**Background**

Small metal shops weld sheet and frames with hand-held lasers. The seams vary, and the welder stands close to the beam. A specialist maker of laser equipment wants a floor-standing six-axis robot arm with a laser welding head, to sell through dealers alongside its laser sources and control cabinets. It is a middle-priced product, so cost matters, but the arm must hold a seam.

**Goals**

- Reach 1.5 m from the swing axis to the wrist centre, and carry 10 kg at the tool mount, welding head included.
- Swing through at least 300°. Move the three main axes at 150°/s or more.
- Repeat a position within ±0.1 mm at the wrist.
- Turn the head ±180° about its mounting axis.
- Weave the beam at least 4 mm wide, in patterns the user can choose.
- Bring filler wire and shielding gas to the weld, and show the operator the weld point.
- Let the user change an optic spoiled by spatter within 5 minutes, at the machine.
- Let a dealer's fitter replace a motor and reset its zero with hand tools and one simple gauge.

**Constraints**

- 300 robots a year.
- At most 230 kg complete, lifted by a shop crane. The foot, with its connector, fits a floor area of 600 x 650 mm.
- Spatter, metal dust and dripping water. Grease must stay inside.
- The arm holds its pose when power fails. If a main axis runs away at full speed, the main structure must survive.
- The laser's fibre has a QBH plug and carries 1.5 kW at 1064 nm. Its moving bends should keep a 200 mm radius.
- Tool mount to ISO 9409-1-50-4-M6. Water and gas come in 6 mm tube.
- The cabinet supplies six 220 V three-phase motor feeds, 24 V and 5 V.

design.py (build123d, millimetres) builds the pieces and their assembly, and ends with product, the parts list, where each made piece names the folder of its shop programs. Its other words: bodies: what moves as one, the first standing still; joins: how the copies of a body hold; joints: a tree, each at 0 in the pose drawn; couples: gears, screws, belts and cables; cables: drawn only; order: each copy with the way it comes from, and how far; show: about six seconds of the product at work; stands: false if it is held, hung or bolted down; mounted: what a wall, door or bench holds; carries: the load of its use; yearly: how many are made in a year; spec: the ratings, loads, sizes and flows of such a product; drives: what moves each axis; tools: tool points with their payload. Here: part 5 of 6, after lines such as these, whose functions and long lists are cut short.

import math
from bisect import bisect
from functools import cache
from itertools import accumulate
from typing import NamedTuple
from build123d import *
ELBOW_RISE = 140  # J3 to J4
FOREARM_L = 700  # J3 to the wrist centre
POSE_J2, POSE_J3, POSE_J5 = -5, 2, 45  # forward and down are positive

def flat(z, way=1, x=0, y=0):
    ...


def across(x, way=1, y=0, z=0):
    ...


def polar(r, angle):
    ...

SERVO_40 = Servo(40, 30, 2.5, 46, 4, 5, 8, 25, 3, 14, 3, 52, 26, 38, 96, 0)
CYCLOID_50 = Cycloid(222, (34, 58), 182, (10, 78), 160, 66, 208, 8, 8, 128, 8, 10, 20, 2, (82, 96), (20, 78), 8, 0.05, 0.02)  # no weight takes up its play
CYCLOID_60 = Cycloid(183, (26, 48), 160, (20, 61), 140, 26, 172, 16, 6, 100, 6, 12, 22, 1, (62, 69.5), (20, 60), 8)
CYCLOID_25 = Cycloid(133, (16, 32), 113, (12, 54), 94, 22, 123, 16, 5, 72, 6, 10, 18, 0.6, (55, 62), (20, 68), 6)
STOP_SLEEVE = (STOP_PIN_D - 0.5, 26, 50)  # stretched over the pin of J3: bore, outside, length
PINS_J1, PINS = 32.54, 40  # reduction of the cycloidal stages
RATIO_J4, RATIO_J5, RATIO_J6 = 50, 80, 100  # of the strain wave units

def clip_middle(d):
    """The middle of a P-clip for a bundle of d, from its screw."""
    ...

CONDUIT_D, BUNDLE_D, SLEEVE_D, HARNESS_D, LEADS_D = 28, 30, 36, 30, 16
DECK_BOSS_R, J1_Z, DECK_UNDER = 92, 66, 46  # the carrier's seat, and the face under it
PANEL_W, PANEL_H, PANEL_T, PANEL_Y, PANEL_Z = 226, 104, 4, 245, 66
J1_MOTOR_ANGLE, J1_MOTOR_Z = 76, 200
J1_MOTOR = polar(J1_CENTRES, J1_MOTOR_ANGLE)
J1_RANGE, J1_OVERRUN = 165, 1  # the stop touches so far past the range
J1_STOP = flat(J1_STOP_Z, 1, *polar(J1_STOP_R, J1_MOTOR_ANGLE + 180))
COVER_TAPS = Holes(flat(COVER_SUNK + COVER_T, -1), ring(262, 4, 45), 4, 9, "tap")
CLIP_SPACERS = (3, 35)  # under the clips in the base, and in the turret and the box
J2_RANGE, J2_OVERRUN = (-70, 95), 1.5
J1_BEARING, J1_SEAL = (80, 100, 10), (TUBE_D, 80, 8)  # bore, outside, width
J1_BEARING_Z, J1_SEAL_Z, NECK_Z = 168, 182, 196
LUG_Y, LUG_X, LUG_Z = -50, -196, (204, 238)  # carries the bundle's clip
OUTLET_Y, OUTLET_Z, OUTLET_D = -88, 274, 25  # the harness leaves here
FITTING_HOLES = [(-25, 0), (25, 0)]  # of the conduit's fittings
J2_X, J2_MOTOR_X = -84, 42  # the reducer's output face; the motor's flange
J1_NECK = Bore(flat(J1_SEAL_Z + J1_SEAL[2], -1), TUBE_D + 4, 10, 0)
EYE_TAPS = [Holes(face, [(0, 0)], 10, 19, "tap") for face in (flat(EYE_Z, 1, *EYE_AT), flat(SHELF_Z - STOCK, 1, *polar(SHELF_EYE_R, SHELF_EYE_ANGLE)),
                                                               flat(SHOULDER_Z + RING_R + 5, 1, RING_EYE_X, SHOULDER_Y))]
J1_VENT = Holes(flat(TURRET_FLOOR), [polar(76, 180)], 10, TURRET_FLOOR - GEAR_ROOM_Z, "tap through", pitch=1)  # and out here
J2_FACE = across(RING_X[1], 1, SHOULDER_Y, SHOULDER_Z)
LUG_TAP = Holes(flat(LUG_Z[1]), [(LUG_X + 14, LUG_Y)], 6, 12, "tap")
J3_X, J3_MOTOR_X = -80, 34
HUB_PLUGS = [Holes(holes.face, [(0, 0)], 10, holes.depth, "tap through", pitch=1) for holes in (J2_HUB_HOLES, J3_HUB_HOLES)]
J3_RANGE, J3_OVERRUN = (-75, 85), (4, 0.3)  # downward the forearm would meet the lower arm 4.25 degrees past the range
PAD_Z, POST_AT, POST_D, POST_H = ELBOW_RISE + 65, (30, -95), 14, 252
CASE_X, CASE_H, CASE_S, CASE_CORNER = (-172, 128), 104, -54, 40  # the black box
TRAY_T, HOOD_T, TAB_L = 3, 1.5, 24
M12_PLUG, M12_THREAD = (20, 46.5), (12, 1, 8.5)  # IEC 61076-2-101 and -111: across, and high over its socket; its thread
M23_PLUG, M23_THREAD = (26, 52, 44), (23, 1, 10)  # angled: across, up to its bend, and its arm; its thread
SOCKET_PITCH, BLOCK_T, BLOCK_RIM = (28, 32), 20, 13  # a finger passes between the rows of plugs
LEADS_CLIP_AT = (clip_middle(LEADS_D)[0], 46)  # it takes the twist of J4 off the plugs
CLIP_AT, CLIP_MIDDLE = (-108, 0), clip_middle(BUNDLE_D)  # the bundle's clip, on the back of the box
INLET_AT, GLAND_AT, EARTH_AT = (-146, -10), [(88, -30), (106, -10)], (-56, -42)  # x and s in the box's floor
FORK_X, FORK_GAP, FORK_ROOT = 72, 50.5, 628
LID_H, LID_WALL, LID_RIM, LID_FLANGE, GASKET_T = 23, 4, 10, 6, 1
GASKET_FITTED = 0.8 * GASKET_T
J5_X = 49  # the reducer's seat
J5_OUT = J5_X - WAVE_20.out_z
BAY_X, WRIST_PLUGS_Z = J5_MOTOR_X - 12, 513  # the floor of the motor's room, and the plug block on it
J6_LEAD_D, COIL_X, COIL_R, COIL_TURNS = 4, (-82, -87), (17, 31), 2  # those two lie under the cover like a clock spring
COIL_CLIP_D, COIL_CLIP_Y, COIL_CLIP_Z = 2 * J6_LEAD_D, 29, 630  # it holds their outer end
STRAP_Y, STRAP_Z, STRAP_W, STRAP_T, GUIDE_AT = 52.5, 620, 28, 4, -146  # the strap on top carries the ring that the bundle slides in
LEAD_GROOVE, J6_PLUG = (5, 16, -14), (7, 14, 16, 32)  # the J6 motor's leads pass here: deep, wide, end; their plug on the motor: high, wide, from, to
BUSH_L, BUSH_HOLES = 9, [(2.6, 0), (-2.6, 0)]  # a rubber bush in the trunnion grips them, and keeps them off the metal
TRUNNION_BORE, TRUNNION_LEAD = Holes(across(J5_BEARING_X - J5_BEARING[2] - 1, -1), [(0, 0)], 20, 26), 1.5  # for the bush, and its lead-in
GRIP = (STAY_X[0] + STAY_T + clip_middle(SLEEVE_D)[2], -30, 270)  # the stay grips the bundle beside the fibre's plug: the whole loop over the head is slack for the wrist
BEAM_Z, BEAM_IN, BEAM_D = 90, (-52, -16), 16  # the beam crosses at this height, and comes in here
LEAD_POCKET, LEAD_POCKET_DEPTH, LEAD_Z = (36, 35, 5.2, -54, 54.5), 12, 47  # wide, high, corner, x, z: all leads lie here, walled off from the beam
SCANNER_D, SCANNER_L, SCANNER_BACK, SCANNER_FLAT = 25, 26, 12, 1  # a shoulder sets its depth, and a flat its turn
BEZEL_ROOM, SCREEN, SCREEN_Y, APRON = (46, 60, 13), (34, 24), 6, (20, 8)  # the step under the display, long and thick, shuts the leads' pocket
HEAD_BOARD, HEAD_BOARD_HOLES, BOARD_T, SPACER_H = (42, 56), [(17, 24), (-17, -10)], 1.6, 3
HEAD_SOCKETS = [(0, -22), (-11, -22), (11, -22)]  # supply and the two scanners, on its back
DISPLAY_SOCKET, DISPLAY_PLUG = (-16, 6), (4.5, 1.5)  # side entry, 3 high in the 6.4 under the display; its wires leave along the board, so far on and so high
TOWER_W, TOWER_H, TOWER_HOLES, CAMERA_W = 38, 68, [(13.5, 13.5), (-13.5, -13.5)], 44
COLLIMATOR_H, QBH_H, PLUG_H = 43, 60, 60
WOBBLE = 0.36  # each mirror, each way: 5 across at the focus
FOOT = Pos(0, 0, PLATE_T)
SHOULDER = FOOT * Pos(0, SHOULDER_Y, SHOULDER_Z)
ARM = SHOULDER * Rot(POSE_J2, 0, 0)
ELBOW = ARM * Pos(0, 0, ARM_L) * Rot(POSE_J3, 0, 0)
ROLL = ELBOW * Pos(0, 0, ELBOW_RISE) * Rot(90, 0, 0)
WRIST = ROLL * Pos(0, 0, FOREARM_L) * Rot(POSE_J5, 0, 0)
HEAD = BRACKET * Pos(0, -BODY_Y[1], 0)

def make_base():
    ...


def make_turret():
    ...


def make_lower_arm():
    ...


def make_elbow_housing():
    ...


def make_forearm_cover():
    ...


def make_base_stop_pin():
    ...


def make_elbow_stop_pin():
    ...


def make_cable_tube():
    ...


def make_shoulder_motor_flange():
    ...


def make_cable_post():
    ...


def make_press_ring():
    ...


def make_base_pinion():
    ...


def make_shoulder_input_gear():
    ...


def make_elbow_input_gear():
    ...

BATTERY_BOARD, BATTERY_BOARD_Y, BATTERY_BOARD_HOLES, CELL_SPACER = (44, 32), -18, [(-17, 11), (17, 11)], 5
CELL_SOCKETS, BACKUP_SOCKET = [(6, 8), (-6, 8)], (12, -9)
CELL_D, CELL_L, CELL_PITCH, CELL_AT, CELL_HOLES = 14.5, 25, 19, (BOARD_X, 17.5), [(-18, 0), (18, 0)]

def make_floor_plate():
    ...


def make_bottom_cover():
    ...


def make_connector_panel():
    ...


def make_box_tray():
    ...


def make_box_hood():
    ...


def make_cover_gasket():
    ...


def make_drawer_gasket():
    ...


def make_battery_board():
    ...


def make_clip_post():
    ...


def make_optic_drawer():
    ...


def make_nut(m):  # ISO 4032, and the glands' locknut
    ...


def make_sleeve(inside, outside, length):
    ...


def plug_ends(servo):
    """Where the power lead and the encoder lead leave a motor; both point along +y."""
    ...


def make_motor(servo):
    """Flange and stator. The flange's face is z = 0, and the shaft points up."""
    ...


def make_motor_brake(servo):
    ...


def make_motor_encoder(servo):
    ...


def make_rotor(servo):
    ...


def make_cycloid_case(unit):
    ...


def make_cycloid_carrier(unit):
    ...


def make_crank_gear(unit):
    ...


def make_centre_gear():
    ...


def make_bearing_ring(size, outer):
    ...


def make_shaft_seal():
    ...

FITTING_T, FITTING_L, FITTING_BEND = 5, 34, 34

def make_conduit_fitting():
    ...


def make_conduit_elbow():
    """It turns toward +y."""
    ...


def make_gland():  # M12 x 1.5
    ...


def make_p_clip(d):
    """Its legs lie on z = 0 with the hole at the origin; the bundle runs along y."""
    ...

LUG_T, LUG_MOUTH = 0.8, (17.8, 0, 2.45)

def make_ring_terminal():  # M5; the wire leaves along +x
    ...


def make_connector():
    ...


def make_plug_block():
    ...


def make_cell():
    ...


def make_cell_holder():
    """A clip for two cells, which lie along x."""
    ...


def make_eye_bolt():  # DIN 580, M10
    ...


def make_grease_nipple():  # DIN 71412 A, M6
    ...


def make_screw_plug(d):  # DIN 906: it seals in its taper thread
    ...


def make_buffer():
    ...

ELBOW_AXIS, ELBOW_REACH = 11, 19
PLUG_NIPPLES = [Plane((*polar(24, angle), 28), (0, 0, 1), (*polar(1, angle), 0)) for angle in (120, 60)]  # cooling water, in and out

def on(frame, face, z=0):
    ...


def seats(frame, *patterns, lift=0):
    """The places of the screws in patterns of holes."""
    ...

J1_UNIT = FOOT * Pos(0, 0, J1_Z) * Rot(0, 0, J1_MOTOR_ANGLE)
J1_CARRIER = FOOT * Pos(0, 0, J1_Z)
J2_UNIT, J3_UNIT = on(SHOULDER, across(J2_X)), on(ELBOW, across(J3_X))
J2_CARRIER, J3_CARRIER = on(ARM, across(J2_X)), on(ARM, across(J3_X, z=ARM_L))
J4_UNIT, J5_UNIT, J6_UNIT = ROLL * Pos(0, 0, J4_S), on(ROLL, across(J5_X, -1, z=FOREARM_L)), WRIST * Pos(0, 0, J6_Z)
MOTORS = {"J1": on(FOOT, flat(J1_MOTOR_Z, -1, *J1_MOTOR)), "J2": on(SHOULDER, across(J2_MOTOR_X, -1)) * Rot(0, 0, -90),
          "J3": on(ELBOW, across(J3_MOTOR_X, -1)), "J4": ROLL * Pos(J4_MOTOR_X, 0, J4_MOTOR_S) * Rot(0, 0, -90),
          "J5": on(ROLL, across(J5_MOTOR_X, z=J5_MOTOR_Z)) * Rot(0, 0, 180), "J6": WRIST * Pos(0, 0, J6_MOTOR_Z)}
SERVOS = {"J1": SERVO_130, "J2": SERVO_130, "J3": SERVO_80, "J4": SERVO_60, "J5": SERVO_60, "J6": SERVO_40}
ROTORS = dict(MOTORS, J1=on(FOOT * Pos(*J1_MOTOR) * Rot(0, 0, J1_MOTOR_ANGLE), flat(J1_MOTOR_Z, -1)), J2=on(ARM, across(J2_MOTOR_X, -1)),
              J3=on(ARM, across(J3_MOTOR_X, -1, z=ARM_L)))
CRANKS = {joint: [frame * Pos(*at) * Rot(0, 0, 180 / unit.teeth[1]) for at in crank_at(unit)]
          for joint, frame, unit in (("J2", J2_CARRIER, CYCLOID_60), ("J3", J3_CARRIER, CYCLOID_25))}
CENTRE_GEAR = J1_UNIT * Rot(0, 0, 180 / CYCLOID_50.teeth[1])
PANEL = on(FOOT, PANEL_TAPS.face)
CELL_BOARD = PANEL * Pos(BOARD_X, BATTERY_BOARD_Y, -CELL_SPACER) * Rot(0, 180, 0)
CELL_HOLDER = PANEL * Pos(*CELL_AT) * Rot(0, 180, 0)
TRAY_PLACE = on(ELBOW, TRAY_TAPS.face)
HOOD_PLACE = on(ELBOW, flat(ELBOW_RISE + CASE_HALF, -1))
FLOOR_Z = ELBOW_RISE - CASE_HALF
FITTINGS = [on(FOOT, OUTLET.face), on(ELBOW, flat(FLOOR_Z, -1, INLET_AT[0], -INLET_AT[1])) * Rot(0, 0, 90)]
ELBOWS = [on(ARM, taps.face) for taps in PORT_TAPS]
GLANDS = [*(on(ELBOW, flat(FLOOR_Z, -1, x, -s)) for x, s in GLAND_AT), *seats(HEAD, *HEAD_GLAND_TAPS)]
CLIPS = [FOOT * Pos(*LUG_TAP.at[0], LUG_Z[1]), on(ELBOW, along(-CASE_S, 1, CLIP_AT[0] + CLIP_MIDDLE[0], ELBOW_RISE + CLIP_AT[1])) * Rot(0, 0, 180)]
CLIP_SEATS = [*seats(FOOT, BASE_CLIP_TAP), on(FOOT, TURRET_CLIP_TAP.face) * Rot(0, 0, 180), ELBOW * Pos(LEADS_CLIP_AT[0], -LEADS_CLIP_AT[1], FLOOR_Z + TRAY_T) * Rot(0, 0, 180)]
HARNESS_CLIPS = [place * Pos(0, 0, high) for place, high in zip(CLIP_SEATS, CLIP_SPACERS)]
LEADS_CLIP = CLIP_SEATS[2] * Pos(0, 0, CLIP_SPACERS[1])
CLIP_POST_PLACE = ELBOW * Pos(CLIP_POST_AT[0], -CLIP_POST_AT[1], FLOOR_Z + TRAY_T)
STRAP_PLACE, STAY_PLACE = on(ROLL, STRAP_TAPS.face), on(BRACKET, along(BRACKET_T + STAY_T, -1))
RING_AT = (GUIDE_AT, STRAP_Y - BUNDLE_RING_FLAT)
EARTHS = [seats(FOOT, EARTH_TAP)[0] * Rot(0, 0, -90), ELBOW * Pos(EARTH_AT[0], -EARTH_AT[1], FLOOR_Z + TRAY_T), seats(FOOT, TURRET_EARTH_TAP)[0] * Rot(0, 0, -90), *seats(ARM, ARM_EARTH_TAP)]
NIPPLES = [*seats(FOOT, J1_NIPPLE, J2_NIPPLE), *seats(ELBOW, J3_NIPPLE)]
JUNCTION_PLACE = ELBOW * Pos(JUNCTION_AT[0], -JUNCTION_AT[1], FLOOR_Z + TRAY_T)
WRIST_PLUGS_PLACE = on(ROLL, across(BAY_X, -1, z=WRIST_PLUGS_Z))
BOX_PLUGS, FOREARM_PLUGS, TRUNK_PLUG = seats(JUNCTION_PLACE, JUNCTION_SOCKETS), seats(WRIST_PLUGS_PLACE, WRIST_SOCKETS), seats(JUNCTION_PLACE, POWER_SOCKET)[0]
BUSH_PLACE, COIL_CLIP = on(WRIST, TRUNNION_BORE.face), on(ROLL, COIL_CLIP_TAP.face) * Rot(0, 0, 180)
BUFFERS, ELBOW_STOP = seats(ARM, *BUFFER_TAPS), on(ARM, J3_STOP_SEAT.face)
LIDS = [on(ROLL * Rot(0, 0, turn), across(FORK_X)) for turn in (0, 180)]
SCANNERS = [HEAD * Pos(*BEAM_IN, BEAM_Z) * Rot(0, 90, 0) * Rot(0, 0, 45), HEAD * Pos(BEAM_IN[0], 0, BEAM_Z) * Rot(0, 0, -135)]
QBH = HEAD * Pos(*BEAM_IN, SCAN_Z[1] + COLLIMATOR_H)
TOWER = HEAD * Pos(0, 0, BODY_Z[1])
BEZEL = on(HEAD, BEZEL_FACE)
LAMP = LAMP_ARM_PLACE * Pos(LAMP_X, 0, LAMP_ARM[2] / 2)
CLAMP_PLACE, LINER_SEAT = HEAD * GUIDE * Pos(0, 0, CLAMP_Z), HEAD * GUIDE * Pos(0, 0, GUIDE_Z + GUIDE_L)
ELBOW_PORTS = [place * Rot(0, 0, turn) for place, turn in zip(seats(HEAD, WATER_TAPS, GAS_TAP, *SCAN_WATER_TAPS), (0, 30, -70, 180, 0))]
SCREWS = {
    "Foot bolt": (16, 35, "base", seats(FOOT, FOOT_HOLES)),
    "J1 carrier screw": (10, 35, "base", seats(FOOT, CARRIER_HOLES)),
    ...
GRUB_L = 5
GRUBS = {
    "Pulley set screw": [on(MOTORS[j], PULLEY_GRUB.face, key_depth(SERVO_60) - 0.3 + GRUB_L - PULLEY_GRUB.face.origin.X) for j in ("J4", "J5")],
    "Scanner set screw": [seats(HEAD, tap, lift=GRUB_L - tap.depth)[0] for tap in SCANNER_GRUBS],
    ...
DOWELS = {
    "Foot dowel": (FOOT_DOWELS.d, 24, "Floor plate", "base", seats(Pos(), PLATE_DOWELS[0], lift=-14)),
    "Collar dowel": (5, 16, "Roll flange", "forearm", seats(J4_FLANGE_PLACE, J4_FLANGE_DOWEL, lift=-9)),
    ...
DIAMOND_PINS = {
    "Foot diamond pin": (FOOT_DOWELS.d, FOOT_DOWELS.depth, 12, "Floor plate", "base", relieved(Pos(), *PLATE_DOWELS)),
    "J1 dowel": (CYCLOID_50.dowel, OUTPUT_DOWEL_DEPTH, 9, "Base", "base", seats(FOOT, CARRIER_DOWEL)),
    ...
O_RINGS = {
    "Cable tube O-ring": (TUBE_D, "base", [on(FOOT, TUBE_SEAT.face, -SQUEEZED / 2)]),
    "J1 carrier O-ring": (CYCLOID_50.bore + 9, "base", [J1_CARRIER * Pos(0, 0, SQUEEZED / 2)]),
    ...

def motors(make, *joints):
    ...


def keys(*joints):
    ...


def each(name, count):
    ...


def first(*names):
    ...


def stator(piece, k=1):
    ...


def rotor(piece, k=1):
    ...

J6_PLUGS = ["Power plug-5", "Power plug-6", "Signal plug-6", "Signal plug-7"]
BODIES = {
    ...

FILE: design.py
    "turret": first("Turret", "J1 reducer case", "J1 bearing outer ring", "J1 lip seal", "Long clip spacer", "Shoulder motor flange", "J2 reducer case", "Conduit fitting", "Hose clip")
    + ["Harness clip-2", "Grease plug-3", "Earth terminal-3", *each("Eye bolt", 2), *each("Grease nipple", 2)] + stator("Large motor") + stator("Large motor", 2),
    "lower arm": first("Lower arm", "J2 reducer carrier", "J3 reducer carrier", "Elbow stop pin", "Stop sleeve") + ["Earth terminal-4"] + each("Grease plug", 2) + each("Buffer", 2) + each("Conduit elbow", 2),
    "elbow": first("Elbow housing", "J3 reducer case", "Cable post", "Box tray", "Box hood", "Plug block", "Clip post", "Leads clip", "Earth nut", "Motor bridge", "J4 reducer housing", "J4 belt")
    + ["Conduit fitting-2", "Hose clip-2", "Long clip spacer-2", "Grease nipple-3", "Earth terminal-2", *each("Cable gland", 2), *each("Gland nut", 2), *each("Inlet nut", 2)]
    + ["Trunk plug-1", *each("Power plug", 4), *each("Signal plug", 5)] + stator("Elbow motor") + stator("Small motor"),
    "forearm": first("Forearm", "J4 reducer output", "Roll flange", "Cable liner", "Motor sled", "J5 reducer housing", "J5 belt", "Bearing housing", "J5 bearing outer ring")
    + first("J5 wave washer", "J5 V-ring", "Wrist plug block", "Coil clip", "Bundle strap", "Bundle ring") + J6_PLUGS + each("Cover gasket", 2) + each("Forearm cover", 2) + stator("Small motor", 2),
    "wrist": first("Wrist body", "J5 reducer output", "J5 bearing inner ring", "Wrist motor flange", "J6 reducer housing", "Wrist motor plug", "Lead bush") + stator("Wrist motor"),
    "tool": first("J6 reducer output", "Tool flange", "J6 grease plug", "Tool spacer", "Head bracket", "Bundle stay", "Head body", "Scanner housing", "Seat plug", "Dichroic mirror", "Mirror lid", "Lid gasket",
                  "Focusing lens", "Drawer knob", "Head board", "Display bezel", "Display", "Collimator tube", "Collimating lens", "Lens ring", "Collimator O-ring", "Fibre socket", "Fibre plug",
                  "Focus sleeve", "Focus ring", "Focus set screw",
                  "Camera tower", "Camera lens", "Camera", "Nozzle tube", "Nozzle", "Gallery plug", "Lamp arm", "Lamp gooseneck", "Lamp head", "Guide rod", "Wire clamp", "Wire guide", "Liner fitting")
    + [copy for name in ("Scanner", "Scanner set screw", "Optic drawer", "Drawer gasket", "Coding pin", "Protective window", "Press ring", "Optic O-ring", "Head board spacer") for copy in each(name, 2)]
    + ["Sleeve clip-1", "Cable gland-3", "Cable gland-4", *each("Push-in elbow", 5), *each("Guide set screw", 3)],
    "J1 centre gear": first("J1 centre gear", "J1 bearing inner ring"),
    "J1 rotor": rotor("Large motor") + first("Base pinion"),
    "J2 rotor": rotor("Large motor", 2) + first("Shoulder input gear"),
    "J3 rotor": rotor("Elbow motor") + first("Elbow input gear"),
    **{f"{joint} crank {k}": [f"{joint} crank gear-{k}"] for joint in CRANKS for k in (1, 2)},
    "J4 input": first("J4 wave generator", "Roll pulley"),
    "J5 input": first("J5 wave generator", "Bend pulley"),
    **{f"{joint} rotor": [*rotor("Small motor", k), f"Motor pulley-{k}", f"Pulley set screw-{k}"] for k, joint in ((1, "J4"), (2, "J5"))},
    "J6 rotor": rotor("Wrist motor") + first("J6 wave generator"),
    **{f"mirror {k}": [f"Scanner mirror-{k}"] for k in (1, 2)},
}
for name, (*_, link, places) in (SCREWS | DOWELS | DIAMOND_PINS | O_RINGS).items():
    BODIES[link] += each(name, len(places))

JOINS = [
    ["J1 lip seal-1", "Turret-1", "press"], ["J1 bearing inner ring-1", "J1 centre gear-1", "press"],
    ["J5 bearing inner ring-1", "Wrist body-1", "press"], ["J5 V-ring-1", "Bearing housing-1", "press"],
    ["Base stop pin-1", "Base-1", "press"], ["Elbow stop pin-1", "Lower arm-1", "press"],
    *([dowel, f"{piece}-1", "press"] for name, (*_, piece, _, places) in (DOWELS | DIAMOND_PINS).items() for dowel in each(name, len(places))),
    *([cell, "Cell holder-1", "snap"] for cell in each("Encoder cell", 2)),
    *([f"{piece}-{k}", f"Optic drawer-{k}", "press"] for piece in ("Press ring", "Coding pin") for k in (1, 2)), ["Seat plug-1", "Scanner housing-1", "press"],
    ["Lead bush-1", "Wrist body-1", "press"],
    ["Dichroic mirror-1", "Head body-1", "glue"], ["Display-1", "Display bezel-1", "glue"],
]


# ---------------------------------------------------------------- axes and drives
def point(frame, *at):
    return [round(v, 4) for v in (frame * Pos(*at or (0, 0, 0))).position]


def heading(frame, *way):
    return [round(v, 6) for v in (frame * Pos(*way or (0, 0, 1))).position - frame.position]


def hinge(name, fixed, moves, frame, span=None):
    """A hinge about the frame's z."""
    return {"name": name, "type": "hinge", "on": fixed, "moves": moves, "at": point(frame), "axis": heading(frame), **({"range": span} if span else {})}


def geared(follows, drive, ratio, *between, **more):
    return {"follows": follows, "drive": drive, "ratio": ratio, "between": list(between), **more}


J5_AXIS = on(WRIST, across(J5_OUT))
HEAD_LIMITS = {"J5": [-70 - POSE_J5, 70 - POSE_J5], "J6": [-75, 90], "J6 with the wrist over 35 degrees up": [0, 90]}
JOINTS = [
    hinge("J1", "base", "turret", J1_CARRIER, [-J1_RANGE, J1_RANGE]),  # J1, J2 and J3 meet a stop just past each end of their ranges
    hinge("J2", "turret", "lower arm", J2_UNIT, [end - POSE_J2 for end in J2_RANGE]),
    hinge("J3", "lower arm", "elbow", J3_UNIT, [end - POSE_J3 for end in J3_RANGE]),
    hinge("J4", "elbow", "forearm", J4_UNIT, [-180, 180]),  # with the elbow folded, the controller keeps the bundle off the lower arm
    hinge("J5", "forearm", "wrist", J5_AXIS, [-115 - POSE_J5, 115 - POSE_J5]),
    hinge("J6", "wrist", "tool", J6_UNIT, [-360, 360]),
    hinge("J1 centre gear", "turret", "J1 centre gear", J1_CARRIER * Pos(0, 0, J1_BEARING_Z - J1_Z)),
    hinge("J1 rotor", "turret", "J1 rotor", FOOT * Pos(*J1_MOTOR, J1_MOTOR_Z)),
    hinge("J2 rotor", "turret", "J2 rotor", on(SHOULDER, across(J2_MOTOR_X))),
    hinge("J3 rotor", "elbow", "J3 rotor", on(ELBOW, across(J3_MOTOR_X))),
    *(hinge(f"{joint} crank {k}", "lower arm", f"{joint} crank {k}", place * Pos(0, 0, 40)) for joint in CRANKS for k, place in enumerate(CRANKS[joint], 1)),
    hinge("J4 input", "elbow", "J4 input", J4_UNIT), hinge("J4 rotor", "elbow", "J4 rotor", MOTORS["J4"]),
    hinge("J5 input", "forearm", "J5 input", on(ROLL, across(J5_X, z=FOREARM_L))), hinge("J5 rotor", "forearm", "J5 rotor", MOTORS["J5"]),
    hinge("J6 rotor", "wrist", "J6 rotor", MOTORS["J6"]),
    *(hinge(f"wobble {k}", "tool", f"mirror {k}", place * Pos(0, 0, -SCANNER_BACK), [-WOBBLE, WOBBLE]) for k, place in enumerate(SCANNERS, 1)),
]
COUPLES = [
    geared("J1 centre gear", "J1", -PINS_J1, "J1 centre gear-1", "J1 reducer carrier-1", unit=True),
    geared("J1 rotor", "J1 centre gear", -CYCLOID_50.teeth[1] / CYCLOID_50.teeth[0], "Base pinion-1", "J1 centre gear-1"),
    *(geared(f"{joint} crank {k}", joint, way * PINS, f"{joint} crank gear-{k}", f"{joint} reducer case-1", unit=True) for joint, way in (("J2", -1), ("J3", 1)) for k in (1, 2)),
    *(geared(f"{joint} rotor", f"{joint} crank 1", -unit.teeth[1] / unit.teeth[0] - 1 / PINS, gear, f"{joint} crank gear-1")  # the cranks ride on the carrier: hence 1 / PINS
      for joint, unit, gear in (("J2", CYCLOID_60, "Shoulder input gear-1"), ("J3", CYCLOID_25, "Elbow input gear-1"))),
    geared("J4 input", "J4", -RATIO_J4, "J4 wave generator-1", "J4 reducer output-1", unit=True),
    {"follows": "J4 rotor", "drive": "J4 input", "between": ["Motor pulley-1", "Roll pulley-1"], "belt": "J4 belt-1"},
    geared("J5 input", "J5", -RATIO_J5, "J5 wave generator-1", "J5 reducer output-1", unit=True),
    {"follows": "J5 rotor", "drive": "J5 input", "between": ["Motor pulley-2", "Bend pulley-1"], "belt": "J5 belt-1"},
    geared("J6 rotor", "J6", -RATIO_J6, "J6 wave generator-1", "J6 reducer output-1", unit=True),
]
# Each rating is the lesser of the reducer's own and the motor's through the gearing (80 % in the cycloidal units, 65 % in the strain wave units).
# With 10 kg on the flange the bearing of J4 takes 121 N m of tilting at rest; stretched out, each rad/s2 of J2 adds 17 and of J3 8.9, and each of J1 19.5 across these.
# The controller works that sum out for every move, and keeps it under J4_TILT: the limits of each axis, in rad/s2, when it starts alone and when all three start at once.
ACCELERATIONS = {"J1": {"alone": 11, "together": 4}, "J2": {"alone": 7.5, "together": 4}, "J3": {"alone": 15, "together": 6}}
DRIVES = [{"joint": joint, "by": [f"{motor}-{k}", f"{motor} rotor-{k}"], "rated": rated, "peak": peak, "speed": speed, "brake": True,
           **({"acceleration": ACCELERATIONS[joint]} if joint in ACCELERATIONS else {})} for joint, motor, k, rated, peak, speed in (
    ("J1", "Large motor", 1, 490, 1225, 190), ("J2", "Large motor", 2, 600, 1500, 173), ("J3", "Elbow motor", 1, 245, 612, 223),
    ("J4", "Small motor", 1, 39, 90, 250), ("J5", "Small motor", 2, 34, 74, 270), ("J6", "Wrist motor", 1, 20, 45, 336))]
DRIVES += [{"joint": f"wobble {k}", "by": [f"Scanner-{k}", f"Scanner mirror-{k}"], "rated": 0.002, "peak": 0.01, "speed": 2400} for k in (1, 2)]


# ---------------------------------------------------------------- cables
def route(d, finish, *legs):
    """A cable along straight runs with bends between them. A leg is a body, a frame and corners (x, y, z), or (x, y, z, radius)."""
    spots = [(link, (frame * Pos(*at[:3])).position, at[3] if len(at) > 3 else 3.4 * d) for link, frame, *run in legs for at in run]
    runs = [b[1] - a[1] for a, b in zip(spots, spots[1:])]
    cuts = [0, *(r * math.tan(math.radians(a.get_angle(b)) / 2) for (_, _, r), a, b in zip(spots[1:], runs, runs[1:])), 0]
    through = []
    for k, run in enumerate(runs):
        way, share = run.normalized(), min(1, run.length / max(cuts[k] + cuts[k + 1], 1))
        for link, at in ((spots[k][0], spots[k][1] + way * cuts[k] * share), (spots[k + 1][0], spots[k + 1][1] - way * cuts[k + 1] * share)):
            if not through or (at - Vector(through[-1][1])).length > 1:
                through.append([link, [round(v, 2) for v in at], [round(v, 4) for v in way]])
    return {"d": d, "finish": finish, "through": through}


PLUG_Y = PANEL_Y + PANEL_T - 14  # the back of the base connector
BASE_CLIP, TURRET_CLIP = (tuple((FOOT.inverse() * place * Pos(clip_middle(HARNESS_D))).position) for place in HARNESS_CLIPS)
HARNESS_BEND = 37.5
HARNESS = [(-66, PLUG_Y, PANEL_Z), (-66, PLUG_Y - HARNESS_BEND, PANEL_Z), (BASE_CLIP[0], PLUG_Y - HARNESS_BEND, 29), (BASE_CLIP[0], 125, 29), (BASE_CLIP[0], 92, BASE_CLIP[2]),
           (BASE_CLIP[0], -8, BASE_CLIP[2]), (*TURRET_CLIP[:2], TURRET_CLIP[2] + 8)]  # its middle: slack behind the panel, a clip, the cable tube, a clip


def strand(r, angle, top):
    """One cable of the harness, from the base connector to a corner at the height top over the turret's clip."""
    spots, (u, v) = [Vector(p) for p in HARNESS], polar(r, angle)
    off, run = Vector(u, 0, v), [tuple(spots[0] + Vector(u, 0, v))]
    for before, here, after in zip(spots, spots[1:], spots[2:]):
        a, b = (here - before).normalized(), (after - here).normalized()
        mitre = off - a * (off.dot(a + b) / a.dot(a + b))
        run.append((*(here + mitre), HARNESS_BEND - off.dot((b - a * a.dot(b)).normalized())))
        off = mitre - b * mitre.dot(b)
    return [("base", FOOT, *run), ("turret", FOOT, (*tuple(spots[-1] + off)[:2], top))]


def into(joint, link, k, run):
    """Straight into a motor's power plug (0) or encoder plug (1)."""
    x, y, z = plug_ends(SERVOS[joint])[k]
    return link, MOTORS[joint], (x, y + run, z), (x, y, z)


def lower_loop(off):
    return [("turret", FITTINGS[0], (off, 0, 166, 92)), ("turret", FOOT, (off - 225, off - 95, 450 - off / 2, 92)), ("lower arm", ELBOWS[0], (off, 122, FITTING_T + FITTING_BEND, 92))]


def upper_loop(off):
    return [("lower arm", ELBOWS[1], (off, 112, FITTING_T + FITTING_BEND, 92)), ("lower arm", ARM, (-194 - off, 148, 602, 92)), ("elbow", FITTINGS[1], (0, off, 92, 92))]


def backward(*legs):
    return [(link, frame, *run[::-1]) for link, frame, *run in legs[::-1]]


def trunk(d, place, off, top, *to_plug):
    """From the base connector through J1, J2 and J3 to the plug block in the box; it passes over the J4 motor at the height top."""
    bend = (0, FITTING_T + FITTING_BEND, FITTING_BEND)
    return route(d, "black rubber", *strand(*place, 349), ("turret", FOOT, *((place[0], OUTLET_Y + off, z) for z in (349, OUTLET_Z))), *lower_loop(off),
                 ("lower arm", ELBOWS[0], (off, *bend), (off, 0, -52 - 1.2 * off)), ("lower arm", ELBOWS[1], (-off, 0, -47 - 1.2 * off), (-off, *bend)), *upper_loop(-off),
                 ("elbow", FITTINGS[1], (0, -off, FLOOR_Z - top)), *to_plug)


def box_plug(k, top):
    """Down into a plug of the elbow's block, from a corner at the height top."""
    return "elbow", BOX_PLUGS[k], (0, 0, top - FLOOR_Z - TRAY_T - BLOCK_T), (0, 0, M12_PLUG[1])


def through_roll(k, top, *corner):
    """From a plug of the block through the clip and the liner in J4; the leads twist between the clip and the far end of the forearm's tube."""
    u, v = ((-3.1, 3.1), (-3.1, -3.1), (3.1, 3.1), (3.1, -3.1))[k]
    (x, y), z = corner, FLOOR_Z + TRAY_T + CLIP_SPACERS[1] + clip_middle(LEADS_D)[2] + v
    return [*backward(box_plug(k, top)), ("elbow", ELBOW, (x, y, top), (u, y, z), (u, -LEADS_CLIP_AT[1] - 12, z)), ("forearm", ROLL, (u, v, 280))]


def wrist_plug(k, x):
    """Into a plug of the forearm's block, from a corner at x."""
    return "forearm", FOREARM_PLUGS[k], (0, 0, BAY_X - BLOCK_T - x), (0, 0, M12_PLUG[1])


def from_wrist(k, socket):
    """A high-flex lead of the J6 motor, with a plug at each end. Between the bush and the clip it opens out into a flat coil, which J5 only winds and unwinds."""
    (y, _), x, step = BUSH_HOLES[k], -SERVO_40.frame / 2 - J6_PLUG[0] / 2, 45
    start, level, count = 180 * k, TRUNNION_BORE.face.origin.X - COIL_X[k], round((360 * COIL_TURNS - 180 * k - POSE_J5) / step)
    cone = [(*polar(r, start + turn), share * level, 99) for r, turn, share in ((abs(y), 0, 0.25), (11, -20, 0.6), (17, 35, 0.92))]
    coil = [(*polar((COIL_R[1] - (COIL_R[1] - COIL_R[0]) * (count - n) * step / (360 * COIL_TURNS)) / math.cos(math.radians(step / 2)), start + 90 + n * step), level, 99) for n in range(count + 1)]
    side, _, high = clip_middle(COIL_CLIP_D)
    high += (k - 0.5) * J6_LEAD_D
    return route(J6_LEAD_D, "black rubber", ("wrist", WRIST, (x, y, J6_PLUG[2]), (x, y, 0)), ("wrist", BUSH_PLACE, (y, 0, 2), *cone, *coil[: count // 2]), ("forearm", BUSH_PLACE, *coil[count // 2 :]),
                 ("forearm", COIL_CLIP, (side, 14, high, 60), (side, -18, high, 60)), wrist_plug(socket, -FORK_X - high))


def earth(link, k, run):
    return link, EARTHS[k], LUG_MOUTH, (LUG_MOUTH[0] + run, 0, LUG_MOUTH[2])


def port(k):
    return "tool", ELBOW_PORTS[k], (0, 7, ELBOW_AXIS), (0, 44, ELBOW_AXIS)


def nipple(k):
    return "tool", on(QBH * Pos(0, 0, QBH_H), PLUG_NIPPLES[k]), (0, 0, -10), (0, 0, 26)


def hose(k, finish, *run):
    return route(6, finish, port(k), ("tool", HEAD, *run, *INTO_SLEEVE))


def head_socket(k, *run):
    """Inside the head a lead has lost its sheath."""
    x, y = HEAD_SOCKETS[k]
    return route(2.5, "black rubber", *run, ("tool", BEZEL, (x, y, 2 - LEAD_POCKET_DEPTH), (x, y, SPACER_H)))


SLEEVE_TOP, SLEEVE_END, SLEEVE_BACK, FIBRE_BEND = 393, (-96, 4, 144), (GUIDE_AT, 196), 112  # the loop over the head
INTO_SLEEVE = [(-30, 44, 280, 40), (GRIP[0] - 2, GRIP[1] + 14, 335)]  # the thin leads and hoses join it just over the grip
LAMP_JACK, LAMP_JACK_Z = (42, 22), (186, 196, 232)  # the lamp's lead is coupled beside the camera: a black plug in a red jack
SLEEVE = [("tool", HEAD, (*GRIP[:2], 225, FIBRE_BEND), GRIP, (*GRIP[:2], SLEEVE_TOP, FIBRE_BEND), (*SLEEVE_BACK, SLEEVE_TOP, FIBRE_BEND))]
SPLICE = ("wrist", HEAD, (*SLEEVE_BACK, 240))  # the sleeve meets the spiral wrap, which alone runs in the ring
WRAP = [("forearm", HEAD, (*SLEEVE_BACK, 120, 130)), ("forearm", ROLL, (*RING_AT, STRAP_Z, 160), (RING_AT[0], RING_AT[1] + 10, 530, 150)),
        ("elbow", ELBOW, (CLIP_AT[0], CLIP_MIDDLE[2] - CASE_S, 595, 105)), ("elbow", CLIPS[1], CLIP_MIDDLE), ("elbow", ELBOW, (CLIP_AT[0], CLIP_MIDDLE[2] - CASE_S, 85, 110)),
        ("lower arm", ARM, (-305, 255, 590, 200), (-372, 320, 190, 200)),  # behind the lower arm it hangs in a bow, the slack for J2 and J3
        ("turret", FOOT, (LUG_TAP.at[0][0] + CLIP_MIDDLE[0], 130, LUG_Z[1] + CLIP_MIDDLE[2], 120))]
LOW_RUN, HIGH_RUN = ELBOW_RISE + 38, ELBOW_RISE + 45  # in the box the leads cross at two heights, over the plugs
CABLES = [
    trunk(11, (0, 0), 4.3, LOW_RUN - 1, ("elbow", TRUNK_PLUG, (-86, 0, M23_PLUG[1] + 14), (-54, 0, M23_PLUG[1]), (-M23_PLUG[2], 0, M23_PLUG[1]))),
    trunk(8, (9.7, 0), -5.7, HIGH_RUN, ("elbow", ELBOW, (-90, 32, HIGH_RUN)), box_plug(8, HIGH_RUN)),
    route(9, "black rubber", *strand(10.2, 56, 296), ("turret", FOOT, (88, 4, 298), (88, -70, 313)), into("J1", "turret", 0, 71)),
    route(5, "black rubber", *strand(9.3, 218, 356), ("turret", FOOT, (-14, -42, 356)), into("J1", "turret", 1, 61)),
    route(9, "black rubber", *strand(10.2, 109, 380), ("turret", FOOT, (150, -34, 385)), into("J2", "turret", 0, 42)),
    route(5, "black rubber", *strand(9.3, 152, 396), ("turret", FOOT, (110, -2, 400), (198, -20, 410)), into("J2", "turret", 1, 60)),
    route(5, "black rubber", ("tool", GLANDS[2], (0, 0, -12), (0, 0, 38)), ("tool", HEAD, (-123, -2, 132), (-100, -6, 165)), *SLEEVE, SPLICE, *WRAP,
          ("turret", FOOT, (LUG_TAP.at[0][0] + CLIP_MIDDLE[0], -30, LUG_Z[1] + CLIP_MIDDLE[2]), (-130, 50, 372, 40)), *backward(*strand(9.3, 185, 372))),
    route(3, "green plastic", earth("base", 0, 14), ("base", FOOT, (-32, 125, 40), (-32, 170, 40), (-20, 185, 76), (-20, PLUG_Y, 76))),
    route(3, "green plastic", earth("elbow", 1, 8), ("elbow", TRUNK_PLUG, (-BLOCK_RIM - 10, 8, -12), (-BLOCK_RIM - 2, 8, -12))),
    route(3, "green plastic", earth("turret", 2, 11), ("turret", FITTINGS[0], (40, -29, 40), (16, 0, 62)), *lower_loop(16),
          ("lower arm", ELBOWS[0], (21, 45, FITTING_T + FITTING_BEND), (34, -10, 30)), *backward(earth("lower arm", 3, 16))),
    route(CONDUIT_D, "black plastic", ("turret", FITTINGS[0], (0, 0, 16)), *lower_loop(0), ("lower arm", ELBOWS[0], (0, FITTING_BEND + 2, FITTING_T + FITTING_BEND))),
    route(CONDUIT_D, "black plastic", ("lower arm", ELBOWS[1], (0, FITTING_BEND + 2, FITTING_T + FITTING_BEND)), *upper_loop(0), ("elbow", FITTINGS[1], (0, 0, 16))),
    *(route(d, "black rubber", *backward(box_plug(7 - k, top)), ("elbow", ELBOW, (x, -s, top), (x, -s, 52), (x, 62, 22), (x + 28, 58, -low)), into("J3", "elbow", k, low - 56))
      for k, d, (x, s), top, low in ((0, 6.5, GLAND_AT[0], LOW_RUN + 2, 98), (1, 5, GLAND_AT[1], HIGH_RUN, 88))),
    route(6, "black rubber", *backward(box_plug(5, LOW_RUN)), ("elbow", ELBOW, (72, 38, LOW_RUN), (72, 38, 134), (0, 38, 134)), into("J4", "elbow", 0, 12)),
    route(5, "black rubber", *backward(box_plug(4, HIGH_RUN)), ("elbow", ELBOW, (72, 46, HIGH_RUN), (72, 46, ELBOW_RISE), (0, 46, ELBOW_RISE)), into("J4", "elbow", 1, 12)),
    route(6, "black rubber", *through_roll(2, HIGH_RUN, 6, -17), into("J5", "forearm", 0, 40)),
    route(5, "black rubber", *through_roll(0, LOW_RUN, -5, -20), into("J5", "forearm", 1, 40)),
    *(route(d, "black rubber", *through_roll(*start), ("forearm", ROLL, (-22, y, 350), (-55, y, 395)), wrist_plug(socket, -55))
      for d, start, y, socket in ((6, (3, HIGH_RUN, 3, -2), -11, 0), (5, (1, LOW_RUN, -12, -11), -22, 1))),
    from_wrist(0, 3), from_wrist(1, 2),
    route(SLEEVE_D, "black rubber", ("tool", HEAD, SLEEVE_END), *SLEEVE, SPLICE),
    route(BUNDLE_D, "light grey plastic", SPLICE, *WRAP, ("turret", CLIPS[0], CLIP_MIDDLE)),
    route(7, "black rubber", ("tool", QBH, (0, 0, QBH_H + PLUG_H)), ("tool", HEAD, (*BEAM_IN, SLEEVE_TOP + 4, FIBRE_BEND), ((GRIP[0] + SLEEVE_BACK[0]) / 2, (GRIP[1] + SLEEVE_BACK[1]) / 2, SLEEVE_TOP + 4))),
    route(6, "black plastic", port(3), ("tool", HEAD, (-100, 4, 160))), route(6, "black plastic", port(4), *backward(nipple(0))),
    route(6, "black plastic", nipple(1), ("tool", HEAD, (32, 44, 235, 30)), *backward(port(0))), hose(1, "black plastic", (34, 16, 150, 60), (34, 36, 275, 40)),
    hose(2, "blue plastic", (52, 32, 70, 40), (44, 40, 265, 40)),
    route(5, "black rubber", ("tool", TOWER, (6, 8, TOWER_H + 75), (6, 8, TOWER_H + 110, 30)), ("tool", HEAD, INTO_SLEEVE[1])),
    route(4, "black rubber", ("tool", LAMP, (0, 0, -8), (0, 0, -38), (12, 26, -38)), ("tool", HEAD, (60, 34, 90, 60), (*LAMP_JACK, 165, 40), (*LAMP_JACK, 276, 30), *INTO_SLEEVE)),
    *(route(d, finish, ("tool", HEAD, *((*LAMP_JACK, z) for z in LAMP_JACK_Z[k : k + 2]))) for k, d, finish in ((0, 9, "black plastic"), (1, 11, "red plastic"))),
    route(4, "white plastic", ("tool", LINER_SEAT, (0, 0, 2), (0, 0, 36, 30)), ("tool", HEAD, (-52, 38, 22, 60), (-76, 38, 125, 60), (-100, -6, 165))),
    route(4, "black rubber", ("tool", SCANNERS[0], (0, 0, -SCANNER_BACK - SCANNER_L), (0, 0, -SCANNER_BACK - SCANNER_L - 30)), ("tool", GLANDS[3], (0, 0, 35), (0, 0, -10))),
    head_socket(0, ("tool", GLANDS[2], (0, 0, -12)), ("tool", HEAD, (BEAM_IN[0] - 1.5, -2, LEAD_Z - 3), (BEAM_IN[0] - 1.5, -23, LEAD_Z - 4))),
    head_socket(1, ("tool", GLANDS[3], (0, 0, -10), (0, 0, -20))),
    head_socket(2, ("tool", SCANNERS[1], (0, 0, -SCANNER_BACK - SCANNER_L)), ("tool", HEAD, (BEAM_IN[0], 0, LEAD_Z - 5), (BEAM_IN[0] + 3, -23, LEAD_Z - 5))),
    route(1.5, "black rubber", ("tool", BEZEL * Pos(*DISPLAY_SOCKET, SPACER_H + BOARD_T + DISPLAY_PLUG[1]), (0, -DISPLAY_PLUG[0], 0), (0, -7, 0), (3.5, -13, 0), (3.5, -27, 0)),
          ("tool", BEZEL * Pos(0, SCREEN_Y, BEZEL_ROOM[2] - 1), (0, -27, 0), (0, -SCREEN[1] / 2 - 3, 0))),

    *(route(2, "red plastic", ("base", CELL_HOLDER, (CELL_L / 2, y, 2 + CELL_D / 2), (22, y, 2 + CELL_D / 2), (22, y, 26)), ("base", CELL_BOARD, (*at, 20), (*at, BOARD_T)))
      for at, y in zip(CELL_SOCKETS, (-CELL_PITCH / 2, CELL_PITCH / 2))),
    route(3, "black rubber", ("base", CELL_BOARD, (*BACKUP_SOCKET, BOARD_T), (*BACKUP_SOCKET, 24)), ("base", PANEL, (20, -10, -30), (20, -10, PLUG_Y - PANEL_Y))),
]


# ---------------------------------------------------------------- order of assembly
def put(frame, travel, *copies, way=(0, 0, 1)):
    """The copies come in against the frame's z, or against another way in that frame."""
    return {"put": list(copies), "from": heading(frame, *way), "travel": travel}


def led_in(frame, moves, *copies):
    return {"put": list(copies), "path": [heading(frame, *move) for move in moves]}


def fasten(name, *which):
    """The steps for a set of screws: those that point the same way go in together."""
    length, places = (SCREWS[name][1], SCREWS[name][3]) if name in SCREWS else (GRUB_L + 20, GRUBS[name])
    ways = {}
    for k, place in enumerate(places, 1):
        if k in which or not which:
            ways.setdefault(tuple(round(v, 3) for v in heading(place)), (place, []))[1].append(f"{name}-{k}")
    return [put(place, length + 25, *copies) for place, copies in ways.values()]


def slip_in(name, frame, x, y):
    """Screws under an overhang: each comes in from the side, toward the frame's z, and then goes down its hole."""
    _, length, _, places = SCREWS[name]
    sides = [(frame.inverse() * place).position for place in places]
    return [led_in(frame, [(0, 0, length + 5), (x * side.X, y * side.Y, 0)], f"{name}-{k}") for k, side in enumerate(sides, 1)]


def group(name, lead, *steps):
    return {"group": name, "steps": [{"put": lead}, *steps]}


def geared_motor(joint, piece, k, gear, screw):
    return group(f"{joint} motor", [*stator(piece, k), f"{piece} rotor-{k}"], put(ROTORS[joint], 15, f"{piece} key-{k}", way=PLUS_X), put(ROTORS[joint], 45, gear), *fasten(screw))


def belted_motor(joint, k, carrier):
    return group(f"{joint} motor", [*stator("Small motor", k), f"Small motor rotor-{k}"], put(ROTORS[joint], 15, f"Small motor key-{k}", way=PLUS_X), put(MOTORS[joint], 40, f"Motor pulley-{k}"),
                 *fasten("Pulley set screw", k), put(MOTORS[joint], 40, carrier), *fasten(f"{joint} motor screw"))


def drawer_with(name, k, optic, *steps):
    return group(f"{name} drawer", [f"Optic drawer-{k}"], put(HEAD, 15, f"Coding pin-{k}", way=MINUS_Y), put(HEAD, 45, f"Drawer gasket-{k}", way=PLUS_Y),
                 *(put(HEAD, 15, copy) for copy in (optic, f"Press ring-{k}", f"Optic O-ring-{k}")), *steps)


def unit(joint, *parts):
    return [f"{joint} {part}" for part in parts]


PLUS_X, MINUS_X, PLUS_Y, MINUS_Y, MINUS_Z = (1, 0, 0), (-1, 0, 0), (0, 1, 0), (0, -1, 0), (0, 0, -1)
CYCLOID_PARTS, WAVE_PARTS = ("reducer case-1", "reducer carrier-1", "crank gear-1", "crank gear-2"), ("reducer housing-1", "reducer output-1", "wave generator-1")
RINGS = ("bearing outer ring-1", "bearing inner ring-1")
# The endless belts are laid over their pulleys with the motor slid in, and the slots then tension them: "wound"
ORDER = [
    group("centre gear", ["J1 centre gear-1"], put(FOOT, 20, *unit("J1", *RINGS))),
    group("turret", ["Turret-1"], put(FOOT, 80, "J1 lip seal-1", way=MINUS_Z), put(FOOT, 70, "@centre gear", way=MINUS_Z), put(FOOT, 20, "J1 case O-ring-1", way=MINUS_Z),
          put(FOOT, 70, *unit("J1", "reducer case-1", "reducer carrier-1"), way=MINUS_Z), *fasten("J1 case screw"), put(FOOT, 20, "J1 carrier O-ring-1", way=MINUS_Z),
          put(FOOT, 30, *each("Eye bolt", 2), *each("Grease nipple", 2), "Grease plug-3"), *(led_in(FOOT, [(30, 0, 0), (0, 0, 250)], copy) for copy in ("Long clip spacer-1", "Harness clip-2")),
          *fasten("Harness clip screw")),
    group("pedestal", ["Base-1"], put(FOOT, 30, "J1 dowel-1"), put(FOOT, 150, "Base stop pin-1"), put(FOOT, 120, "@turret"), *fasten("J1 carrier screw"),
          put(FOOT, 60, "Cable tube O-ring-1", way=MINUS_Z), put(FOOT, 220, "Cable tube-1", way=MINUS_Z), *fasten("Cable tube screw"),
          put(FOOT, 50, "Short clip spacer-1", "Earth terminal-1", way=MINUS_Z), put(FOOT, 50, "Harness clip-1", way=MINUS_Z), *fasten("Base clip screw"), *fasten("Base earth screw"),
          put(FOOT, 20, "Bottom cover-1", way=MINUS_Z), *fasten("Bottom cover screw")),
    {"put": ["Floor plate-1"]}, put(FOOT, 30, "Foot dowel-1", "Foot diamond pin-1"), put(FOOT, 30, "@pedestal"), *fasten("Foot bolt", 2, 3, 4),
    slip_in("Foot bolt", FOOT, 1.5, 0)[0],  # the turret, which has no brake yet, is swung aside to tighten this one
    group("panel", ["Connector panel-1"], put(PANEL, 30, "Base connector-1"), *fasten("Connector screw"), put(CELL_BOARD, 20, *each("Battery board spacer", 2), "Cell holder-1"),
          put(CELL_BOARD, 20, "Battery board-1"), *fasten("Battery board screw"), *fasten("Cell holder screw"), put(CELL_HOLDER, 25, *each("Encoder cell", 2))),
    put(PANEL, 40, "@panel"), *fasten("Panel screw"),
    geared_motor("J1", "Large motor", 1, "Base pinion-1", "J1 pinion screw"), put(FOOT, 150, "Large motor O-ring-1"), put(FOOT, 180, "@J1 motor"), *fasten("J1 motor screw"),
    put(FOOT, 60, "J2 case O-ring-1", "Conduit fitting-1", "Earth terminal-3", way=MINUS_X), *fasten("Outlet screw"), *fasten("Turret earth screw"),
    put(FOOT, 70, *unit("J2", *CYCLOID_PARTS), way=MINUS_X), *fasten("J2 case screw"),
    put(FOOT, 20, "Motor flange O-ring-1", way=PLUS_X), put(FOOT, 30, "Shoulder motor flange-1", way=PLUS_X), *fasten("Motor flange screw"),
    geared_motor("J2", "Large motor", 2, "Shoulder input gear-1", "J2 gear screw"), put(FOOT, 20, "Large motor O-ring-2", way=PLUS_X), put(FOOT, 80, "@J2 motor", way=PLUS_X),
    *fasten("J2 motor screw"), put(FOOT, 20, "J2 carrier O-ring-1", way=MINUS_X), put(FOOT, 30, "Hose clip-1"), *fasten("Turret clip screw"),
    group("elbow stop", ["Elbow stop pin-1"], put(ELBOW_STOP, 90, "Stop sleeve-1", way=MINUS_Z)),
    group("lower arm", ["Lower arm-1"], put(ARM, 30, "J2 dowel-1", "J3 dowel-1", way=PLUS_X), *(put(place, 20, f"Buffer-{k}") for k, place in enumerate(BUFFERS, 1)), put(ELBOW_STOP, 40, "@elbow stop"),
          put(ARM, 30, *each("Conduit elbow", 2), "Earth terminal-4", way=PLUS_Y), *fasten("Port screw"), *fasten("Arm earth screw")),
    put(ARM, 90, "@lower arm", way=MINUS_X), *fasten("J2 hub screw"),
    group("elbow", ["Elbow housing-1"], put(ELBOW, 40, "J3 case O-ring-1", way=MINUS_X), put(ELBOW, 60, *unit("J3", *CYCLOID_PARTS), way=MINUS_X), *fasten("J3 case screw"),
          put(ELBOW, 20, "J3 carrier O-ring-1", way=MINUS_X), put(ELBOW, 30, "Cable post-1"), put(NIPPLES[2], 20, "Grease nipple-3")),
    put(ARM, 80, "@elbow", way=PLUS_X), *fasten("J3 hub screw"), put(ARM, 60, *each("Grease plug", 2), way=MINUS_X),
    geared_motor("J3", "Elbow motor", 1, "Elbow input gear-1", "J3 gear screw"), put(ELBOW, 40, "J3 motor O-ring-1", way=PLUS_X), put(ELBOW, 100, "@J3 motor", way=PLUS_X), *fasten("J3 motor screw"),
    put(ROLL, 70, *unit("J4", *WAVE_PARTS)), *fasten("J4 unit screw"),
    group("tray", ["Box tray-1"], put(ELBOW, 30, "Conduit fitting-2", *each("Cable gland", 2), way=MINUS_Z), *fasten("Inlet screw"),
          put(ELBOW, 20, *each("Gland nut", 2), *each("Inlet nut", 2)), put(ELBOW, 30, "Earth terminal-2", "Clip post-1"), *fasten("Clip post screw"),
          *fasten("Box earth screw"), put(ELBOW, 20, "Earth nut-1", way=MINUS_Z)),
    put(ROLL, 40, "@tray", way=MINUS_Z), *fasten("Tray screw"), put(ROLL, 50, "Roll pulley-1", way=MINUS_Z), led_in(ROLL, [(0, 0, -45), (0, 90, 0)], *each("J4 pulley screw", 6)),
    belted_motor("J4", 1, "Motor bridge-1"), led_in(ROLL, [(0, 0, -8), (0, 100, 0)], "@J4 motor"), {"put": ["J4 belt-1"], "in_place": "wound"}, *fasten("Bridge screw"),
    put(ELBOW, 70, "Plug block-1", "Long clip spacer-2"), *fasten("Plug block screw"), put(ELBOW, 70, "Leads clip-1"), *fasten("Leads clip screw"),
    put(ELBOW, 20, *each("Power plug", 4), *each("Signal plug", 5), "Trunk plug-1"),
    put(ELBOW, 120, "Box hood-1"), *fasten("Hood screw"), put(CLIPS[1], 20, "Hose clip-2"), *fasten("Hood clip screw"),
    put(ROLL, 120, "Cable liner-1"), put(ROLL, 30, "Roll flange-1"), *fasten("Roll flange screw"), put(ROLL, 20, "Collar dowel-1"),
    group("forearm", ["Forearm-1"], led_in(ROLL, [(-33, 0, 0), (0, 0, 130)], *unit("J5", *WAVE_PARTS)), *fasten("J5 unit screw"),
          led_in(WRIST, [(-2.5, 0, 0), (0, 0, 170)], "Wrist body-1"), *fasten("Wrist screw")),
    put(ROLL, 30, "@forearm"), *slip_in("Collar screw", ROLL, 1.7, 1.7),
    put(ROLL, 50, *unit("J5", *RINGS), way=MINUS_X), group("cheek", ["Bearing housing-1"], put(ROLL, 20, "J5 wave washer-1", "J5 V-ring-1", way=PLUS_X)),
    put(ROLL, 50, "@cheek", way=MINUS_X), *fasten("Housing screw"), put(ROLL, 130, "Wrist plug block-1", way=MINUS_X), *fasten("Wrist plug screw"),
    put(ROLL, 25, "Bend pulley-1", way=PLUS_X), *fasten("J5 pulley screw"),
    belted_motor("J5", 2, "Motor sled-1"), led_in(ROLL, [(14, 0, 0), (0, 0, 6), (110, 0, 0)], "@J5 motor"), {"put": ["J5 belt-1"], "in_place": "wound"}, *fasten("Sled screw"),
    group("J6 motor", [*stator("Wrist motor"), "Wrist motor rotor-1", "Wrist motor plug-1"], put(ROTORS["J6"], 15, "Wrist motor key-1", way=PLUS_X), put(WRIST, 40, "J6 motor O-ring-1"),
          put(WRIST, 40, "Wrist motor flange-1"), *fasten("J6 motor screw")),
    put(WRIST, 120, "@J6 motor"), put(WRIST, 30, "J6 case O-ring-1"), put(WRIST, 30, *unit("J6", *WAVE_PARTS)), *fasten("J6 unit screw"), *fasten("J6 generator screw"),
    put(BUSH_PLACE, 50, "Lead bush-1"), put(COIL_CLIP, 20, "Coil clip-1"), *fasten("Coil clip screw"), put(WRIST_PLUGS_PLACE, 120, *J6_PLUGS),
    *(put(place, 40, f"{piece}-{k}") for k, place in enumerate(LIDS, 1) for piece in ("Cover gasket", "Forearm cover")), *fasten("Cover screw"),
    group("strap", ["Bundle strap-1"], put(STRAP_PLACE, 20, "Bundle ring-1", way=MINUS_Z), *fasten("Bundle ring screw")), put(STRAP_PLACE, 60, "@strap"), *fasten("Strap screw"),
    put(WRIST, 20, "J6 output O-ring-1"), put(WRIST, 20, "Tool flange-1"), *fasten("Tool flange screw"), put(WRIST, 25, "J6 grease plug-1"),
    group("spacer", ["Tool spacer-1"], put(WRIST, 70, "Flange dowel-1")), put(WRIST, 20, "@spacer"),
    group("bezel", ["Display bezel-1"], put(BEZEL, 25, "Display-1", way=MINUS_Z)),
    group("focus sleeve", ["Focus sleeve-1"], put(HEAD, 25, "Focus O-ring-1", way=MINUS_Z), *(put(HEAD, 25, copy) for copy in ("Focus ring-1", "Protective window-2", "Collimator O-ring-1")),
          put(HEAD, 20, "Fibre socket-1", "Fibre plug-1")),
    group("collimator", ["Collimator tube-1"], *(put(HEAD, 40, copy) for copy in ("Collimating lens-1", "Lens ring-1", "@focus sleeve")), *fasten("Focus set screw")),
    group("scanner", ["Scanner housing-1"], put(SCANNERS[0], 50, "Scanner-1", "Scanner mirror-1", way=MINUS_Z), put(SCANNERS[1], 90, "Scanner-2", "Scanner mirror-2", way=MINUS_Z),
          *fasten("Scanner set screw"), put(HEAD, 20, "Seat plug-1", way=MINUS_Z), put(GLANDS[2], 20, "Cable gland-3", "Cable gland-4", "Push-in elbow-4"), put(HEAD, 20, "Push-in elbow-5"),
          put(BEZEL, 20, *each("Head board spacer", 2)), put(BEZEL, 20, "Head board-1"), *fasten("Head board screw"), put(BEZEL, 30, "@bezel"), *fasten("Bezel screw"),
          put(HEAD, 20, "@collimator"), put(HEAD, 10, "Beam O-ring-1", way=PLUS_X)),
    drawer_with("window", 1, "Protective window-1", put(HEAD, 15, "Drawer knob-1", way=MINUS_Y)), drawer_with("lens", 2, "Focusing lens-1"),
    group("lamp", ["Lamp arm-1"], put(HEAD, 20, "Lamp gooseneck-1", "Lamp head-1")),
    group("head", ["Head body-1"], put(HEAD, 45, "Dichroic mirror-1", way=MINUS_Y), put(HEAD, 20, "Lid gasket-1", way=MINUS_Y), put(HEAD, 20, "Mirror lid-1", way=MINUS_Y), *fasten("Mirror lid screw"),
          put(HEAD, 45, "@window drawer", way=MINUS_Y), put(HEAD, 45, "@lens drawer", way=MINUS_Y), *fasten("Drawer screw"), put(HEAD, 20, "Gallery plug-1"),
          put(HEAD, 20, "Scanner dowel-1", "Scanner diamond pin-1", way=MINUS_X), put(HEAD, 30, "@scanner", way=MINUS_X), *fasten("Scanner housing screw"),
          put(HEAD, 20, *each("Push-in elbow", 3), way=PLUS_X), put(HEAD, 10, "Beam O-ring-2"), put(HEAD, 20, "Camera tower-1"), *fasten("Tower screw"), put(HEAD, 20, "Camera lens-1"), put(HEAD, 20, "Camera-1"),
          put(HEAD, 20, "@lamp", way=PLUS_X), *fasten("Lamp arm screw"),
          put(HEAD, 20, "Head dowel-1", "Head diamond pin-1", way=PLUS_Y), put(HEAD, 20, "Head bracket-1", way=PLUS_Y), *fasten("Head screw"),
          put(HEAD, 20, "Bundle stay-1", way=PLUS_Y), *fasten("Stay screw"), put(HEAD, 40, "Sleeve clip-1"), *fasten("Stay clip screw")),
    put(WRIST, 20, "@head"), *fasten("Bracket screw"),
    put(HEAD, 20, "Nozzle tube-1", way=MINUS_Z), put(HEAD, 30, "Guide rod-1", way=MINUS_Z), *fasten("Guide set screw", 1),
    group("wire guide", ["Wire clamp-1"], put(CLAMP_PLACE, 90, "Wire guide-1"), *fasten("Guide set screw", 2), put(LINER_SEAT, 10, "Liner fitting-1")),
    put(CLAMP_PLACE, 20, "@wire guide", way=MINUS_Z), *fasten("Guide set screw", 3), put(HEAD, 12, "Nozzle-1", way=MINUS_Z),
]


if __name__ == "__main__":
    cover, gasket, drawer, drawer_gasket, press_ring = make_forearm_cover(), make_cover_gasket(), make_optic_drawer(), make_drawer_gasket(), make_press_ring()
    squeezed = Pos(0, 0, (GASKET_FITTED - GASKET_T) / 2)
    assembly = Compound(children=[
        Pos(0, 0, 0) * make_floor_plate(),  # Floor plate-1
        FOOT * make_base(),  # Base-1
        on(FOOT, COVER_TAPS.face) * make_bottom_cover(),  # Bottom cover-1
        FOOT * Pos(0, 0, DECK_UNDER) * make_cable_tube(),  # Cable tube-1
        on(FOOT, J1_STOP) * make_base_stop_pin(),  # Base stop pin-1
        PANEL * make_connector_panel(),  # Connector panel-1
        PANEL * Pos(0, 0, PANEL_T) * make_connector(),  # Base connector-1
        CELL_BOARD * make_battery_board(),  # Battery board-1
        *[CELL_BOARD * Pos(*at, -CELL_SPACER) * make_sleeve(3.2, 6, CELL_SPACER) for at in BATTERY_BOARD_HOLES],  # Battery board spacer
        CELL_HOLDER * make_cell_holder(),  # Cell holder-1
        *[on(CELL_HOLDER, across(-CELL_L / 2, 1, y, 2 + CELL_D / 2)) * make_cell() for y in (-CELL_PITCH / 2, CELL_PITCH / 2)],  # Encoder cell
        J1_CARRIER * make_cycloid_carrier(CYCLOID_50),  # J1 reducer carrier-1
        J1_UNIT * make_cycloid_case(CYCLOID_50),  # J1 reducer case-1
        CENTRE_GEAR * make_centre_gear(),  # J1 centre gear-1
        FOOT * Pos(0, 0, J1_BEARING_Z) * make_bearing_ring(J1_BEARING, False),  # J1 bearing inner ring-1
        FOOT * Pos(0, 0, J1_BEARING_Z) * make_bearing_ring(J1_BEARING, True),  # J1 bearing outer ring-1
        on(FOOT, J1_NECK.face) * make_shaft_seal(),  # J1 lip seal-1
        FOOT * make_turret(),  # Turret-1
        *[place * make_eye_bolt() for place in seats(FOOT, *EYE_TAPS[:2])],  # Eye bolt
        *[place * make_grease_nipple() for place in NIPPLES],  # Grease nipple
        CLIP_SEATS[0] * make_sleeve(6.4, 12, CLIP_SPACERS[0]),  # Short clip spacer-1
        *[place * make_sleeve(6.4, 12, CLIP_SPACERS[1]) for place in CLIP_SEATS[1:]],  # Long clip spacer
        *[place * make_p_clip(HARNESS_D) for place in HARNESS_CLIPS],  # Harness clip
        *[place * make_ring_terminal() for place in EARTHS],  # Earth terminal
        EARTHS[1] * Pos(0, 0, -TRAY_T) * Rot(180, 0, 0) * make_nut(5),  # Earth nut-1
        *motors(make_motor, "J1", "J2"),  # Large motor
        *motors(make_motor_brake, "J1", "J2"),  # Large motor brake
        *motors(make_motor_encoder, "J1", "J2"),  # Large motor encoder
        *motors(make_rotor, "J1", "J2"),  # Large motor rotor
        *keys("J1", "J2"),  # Large motor key
        ROTORS["J1"] * make_base_pinion(),  # Base pinion-1
        ROTORS["J2"] * make_shoulder_input_gear(),  # Shoulder input gear-1
        on(FOOT, J2_FACE) * make_shoulder_motor_flange(),  # Shoulder motor flange-1
        J2_UNIT * make_cycloid_case(CYCLOID_60),  # J2 reducer case-1
        J2_CARRIER * make_cycloid_carrier(CYCLOID_60),  # J2 reducer carrier-1
        *[place * make_crank_gear(CYCLOID_60) for place in CRANKS["J2"]],  # J2 crank gear
        ARM * make_lower_arm(),  # Lower arm-1
        *[place * make_screw_plug(10) for place in seats(ARM, *HUB_PLUGS) + seats(FOOT, J1_VENT)],  # Grease plug
        ELBOW_STOP * make_elbow_stop_pin(),  # Elbow stop pin-1
        ELBOW_STOP * make_sleeve(*STOP_SLEEVE),  # Stop sleeve-1
        *[place * make_buffer() for place in BUFFERS],  # Buffer
        *[place * make_conduit_fitting() for place in FITTINGS],  # Conduit fitting
        *[place * make_conduit_elbow() for place in ELBOWS],  # Conduit elbow
        J3_UNIT * make_cycloid_case(CYCLOID_25),  # J3 reducer case-1
        J3_CARRIER * make_cycloid_carrier(CYCLOID_25),  # J3 reducer carrier-1
        *[place * make_crank_gear(CYCLOID_25) for place in CRANKS["J3"]],  # J3 crank gear
        ELBOW * make_elbow_housing(),  # Elbow housing-1
        *motors(make_motor, "J3"),  # Elbow motor
        *motors(make_motor_brake, "J3"),  # Elbow motor brake
        *motors(make_motor_encoder, "J3"),  # Elbow motor encoder
        *motors(make_rotor, "J3"),  # Elbow motor rotor
        *keys("J3"),  # Elbow motor key
        ROTORS["J3"] * make_elbow_input_gear(),  # Elbow input gear-1
        on(ELBOW, flat(PAD_Z, -1, *POST_AT)) * make_cable_post(),  # Cable post-1
        TRAY_PLACE * make_box_tray(),  # Box tray-1
        HOOD_PLACE * make_box_hood(),  # Box hood-1
        JUNCTION_PLACE * make_plug_block(),  # Plug block-1
        *[place * make_gland() for place in GLANDS],  # Cable gland
        *[place * Pos(0, 0, -TRAY_T) * Rot(180, 0, 0) * make_nut(12) for place in GLANDS[:2]],  # Gland nut
        *[FITTINGS[1] * Pos(*at, -TRAY_T) * Rot(180, 0, 0) * make_nut(5) for at in FITTING_HOLES],  # Inlet nut
        *[place * make_p_clip(BUNDLE_D) for place in CLIPS],  # Hose clip
        CLIP_POST_PLACE * make_clip_post(),  # Clip post-1
        LEADS_CLIP * make_p_clip(LEADS_D),  # Leads clip-1
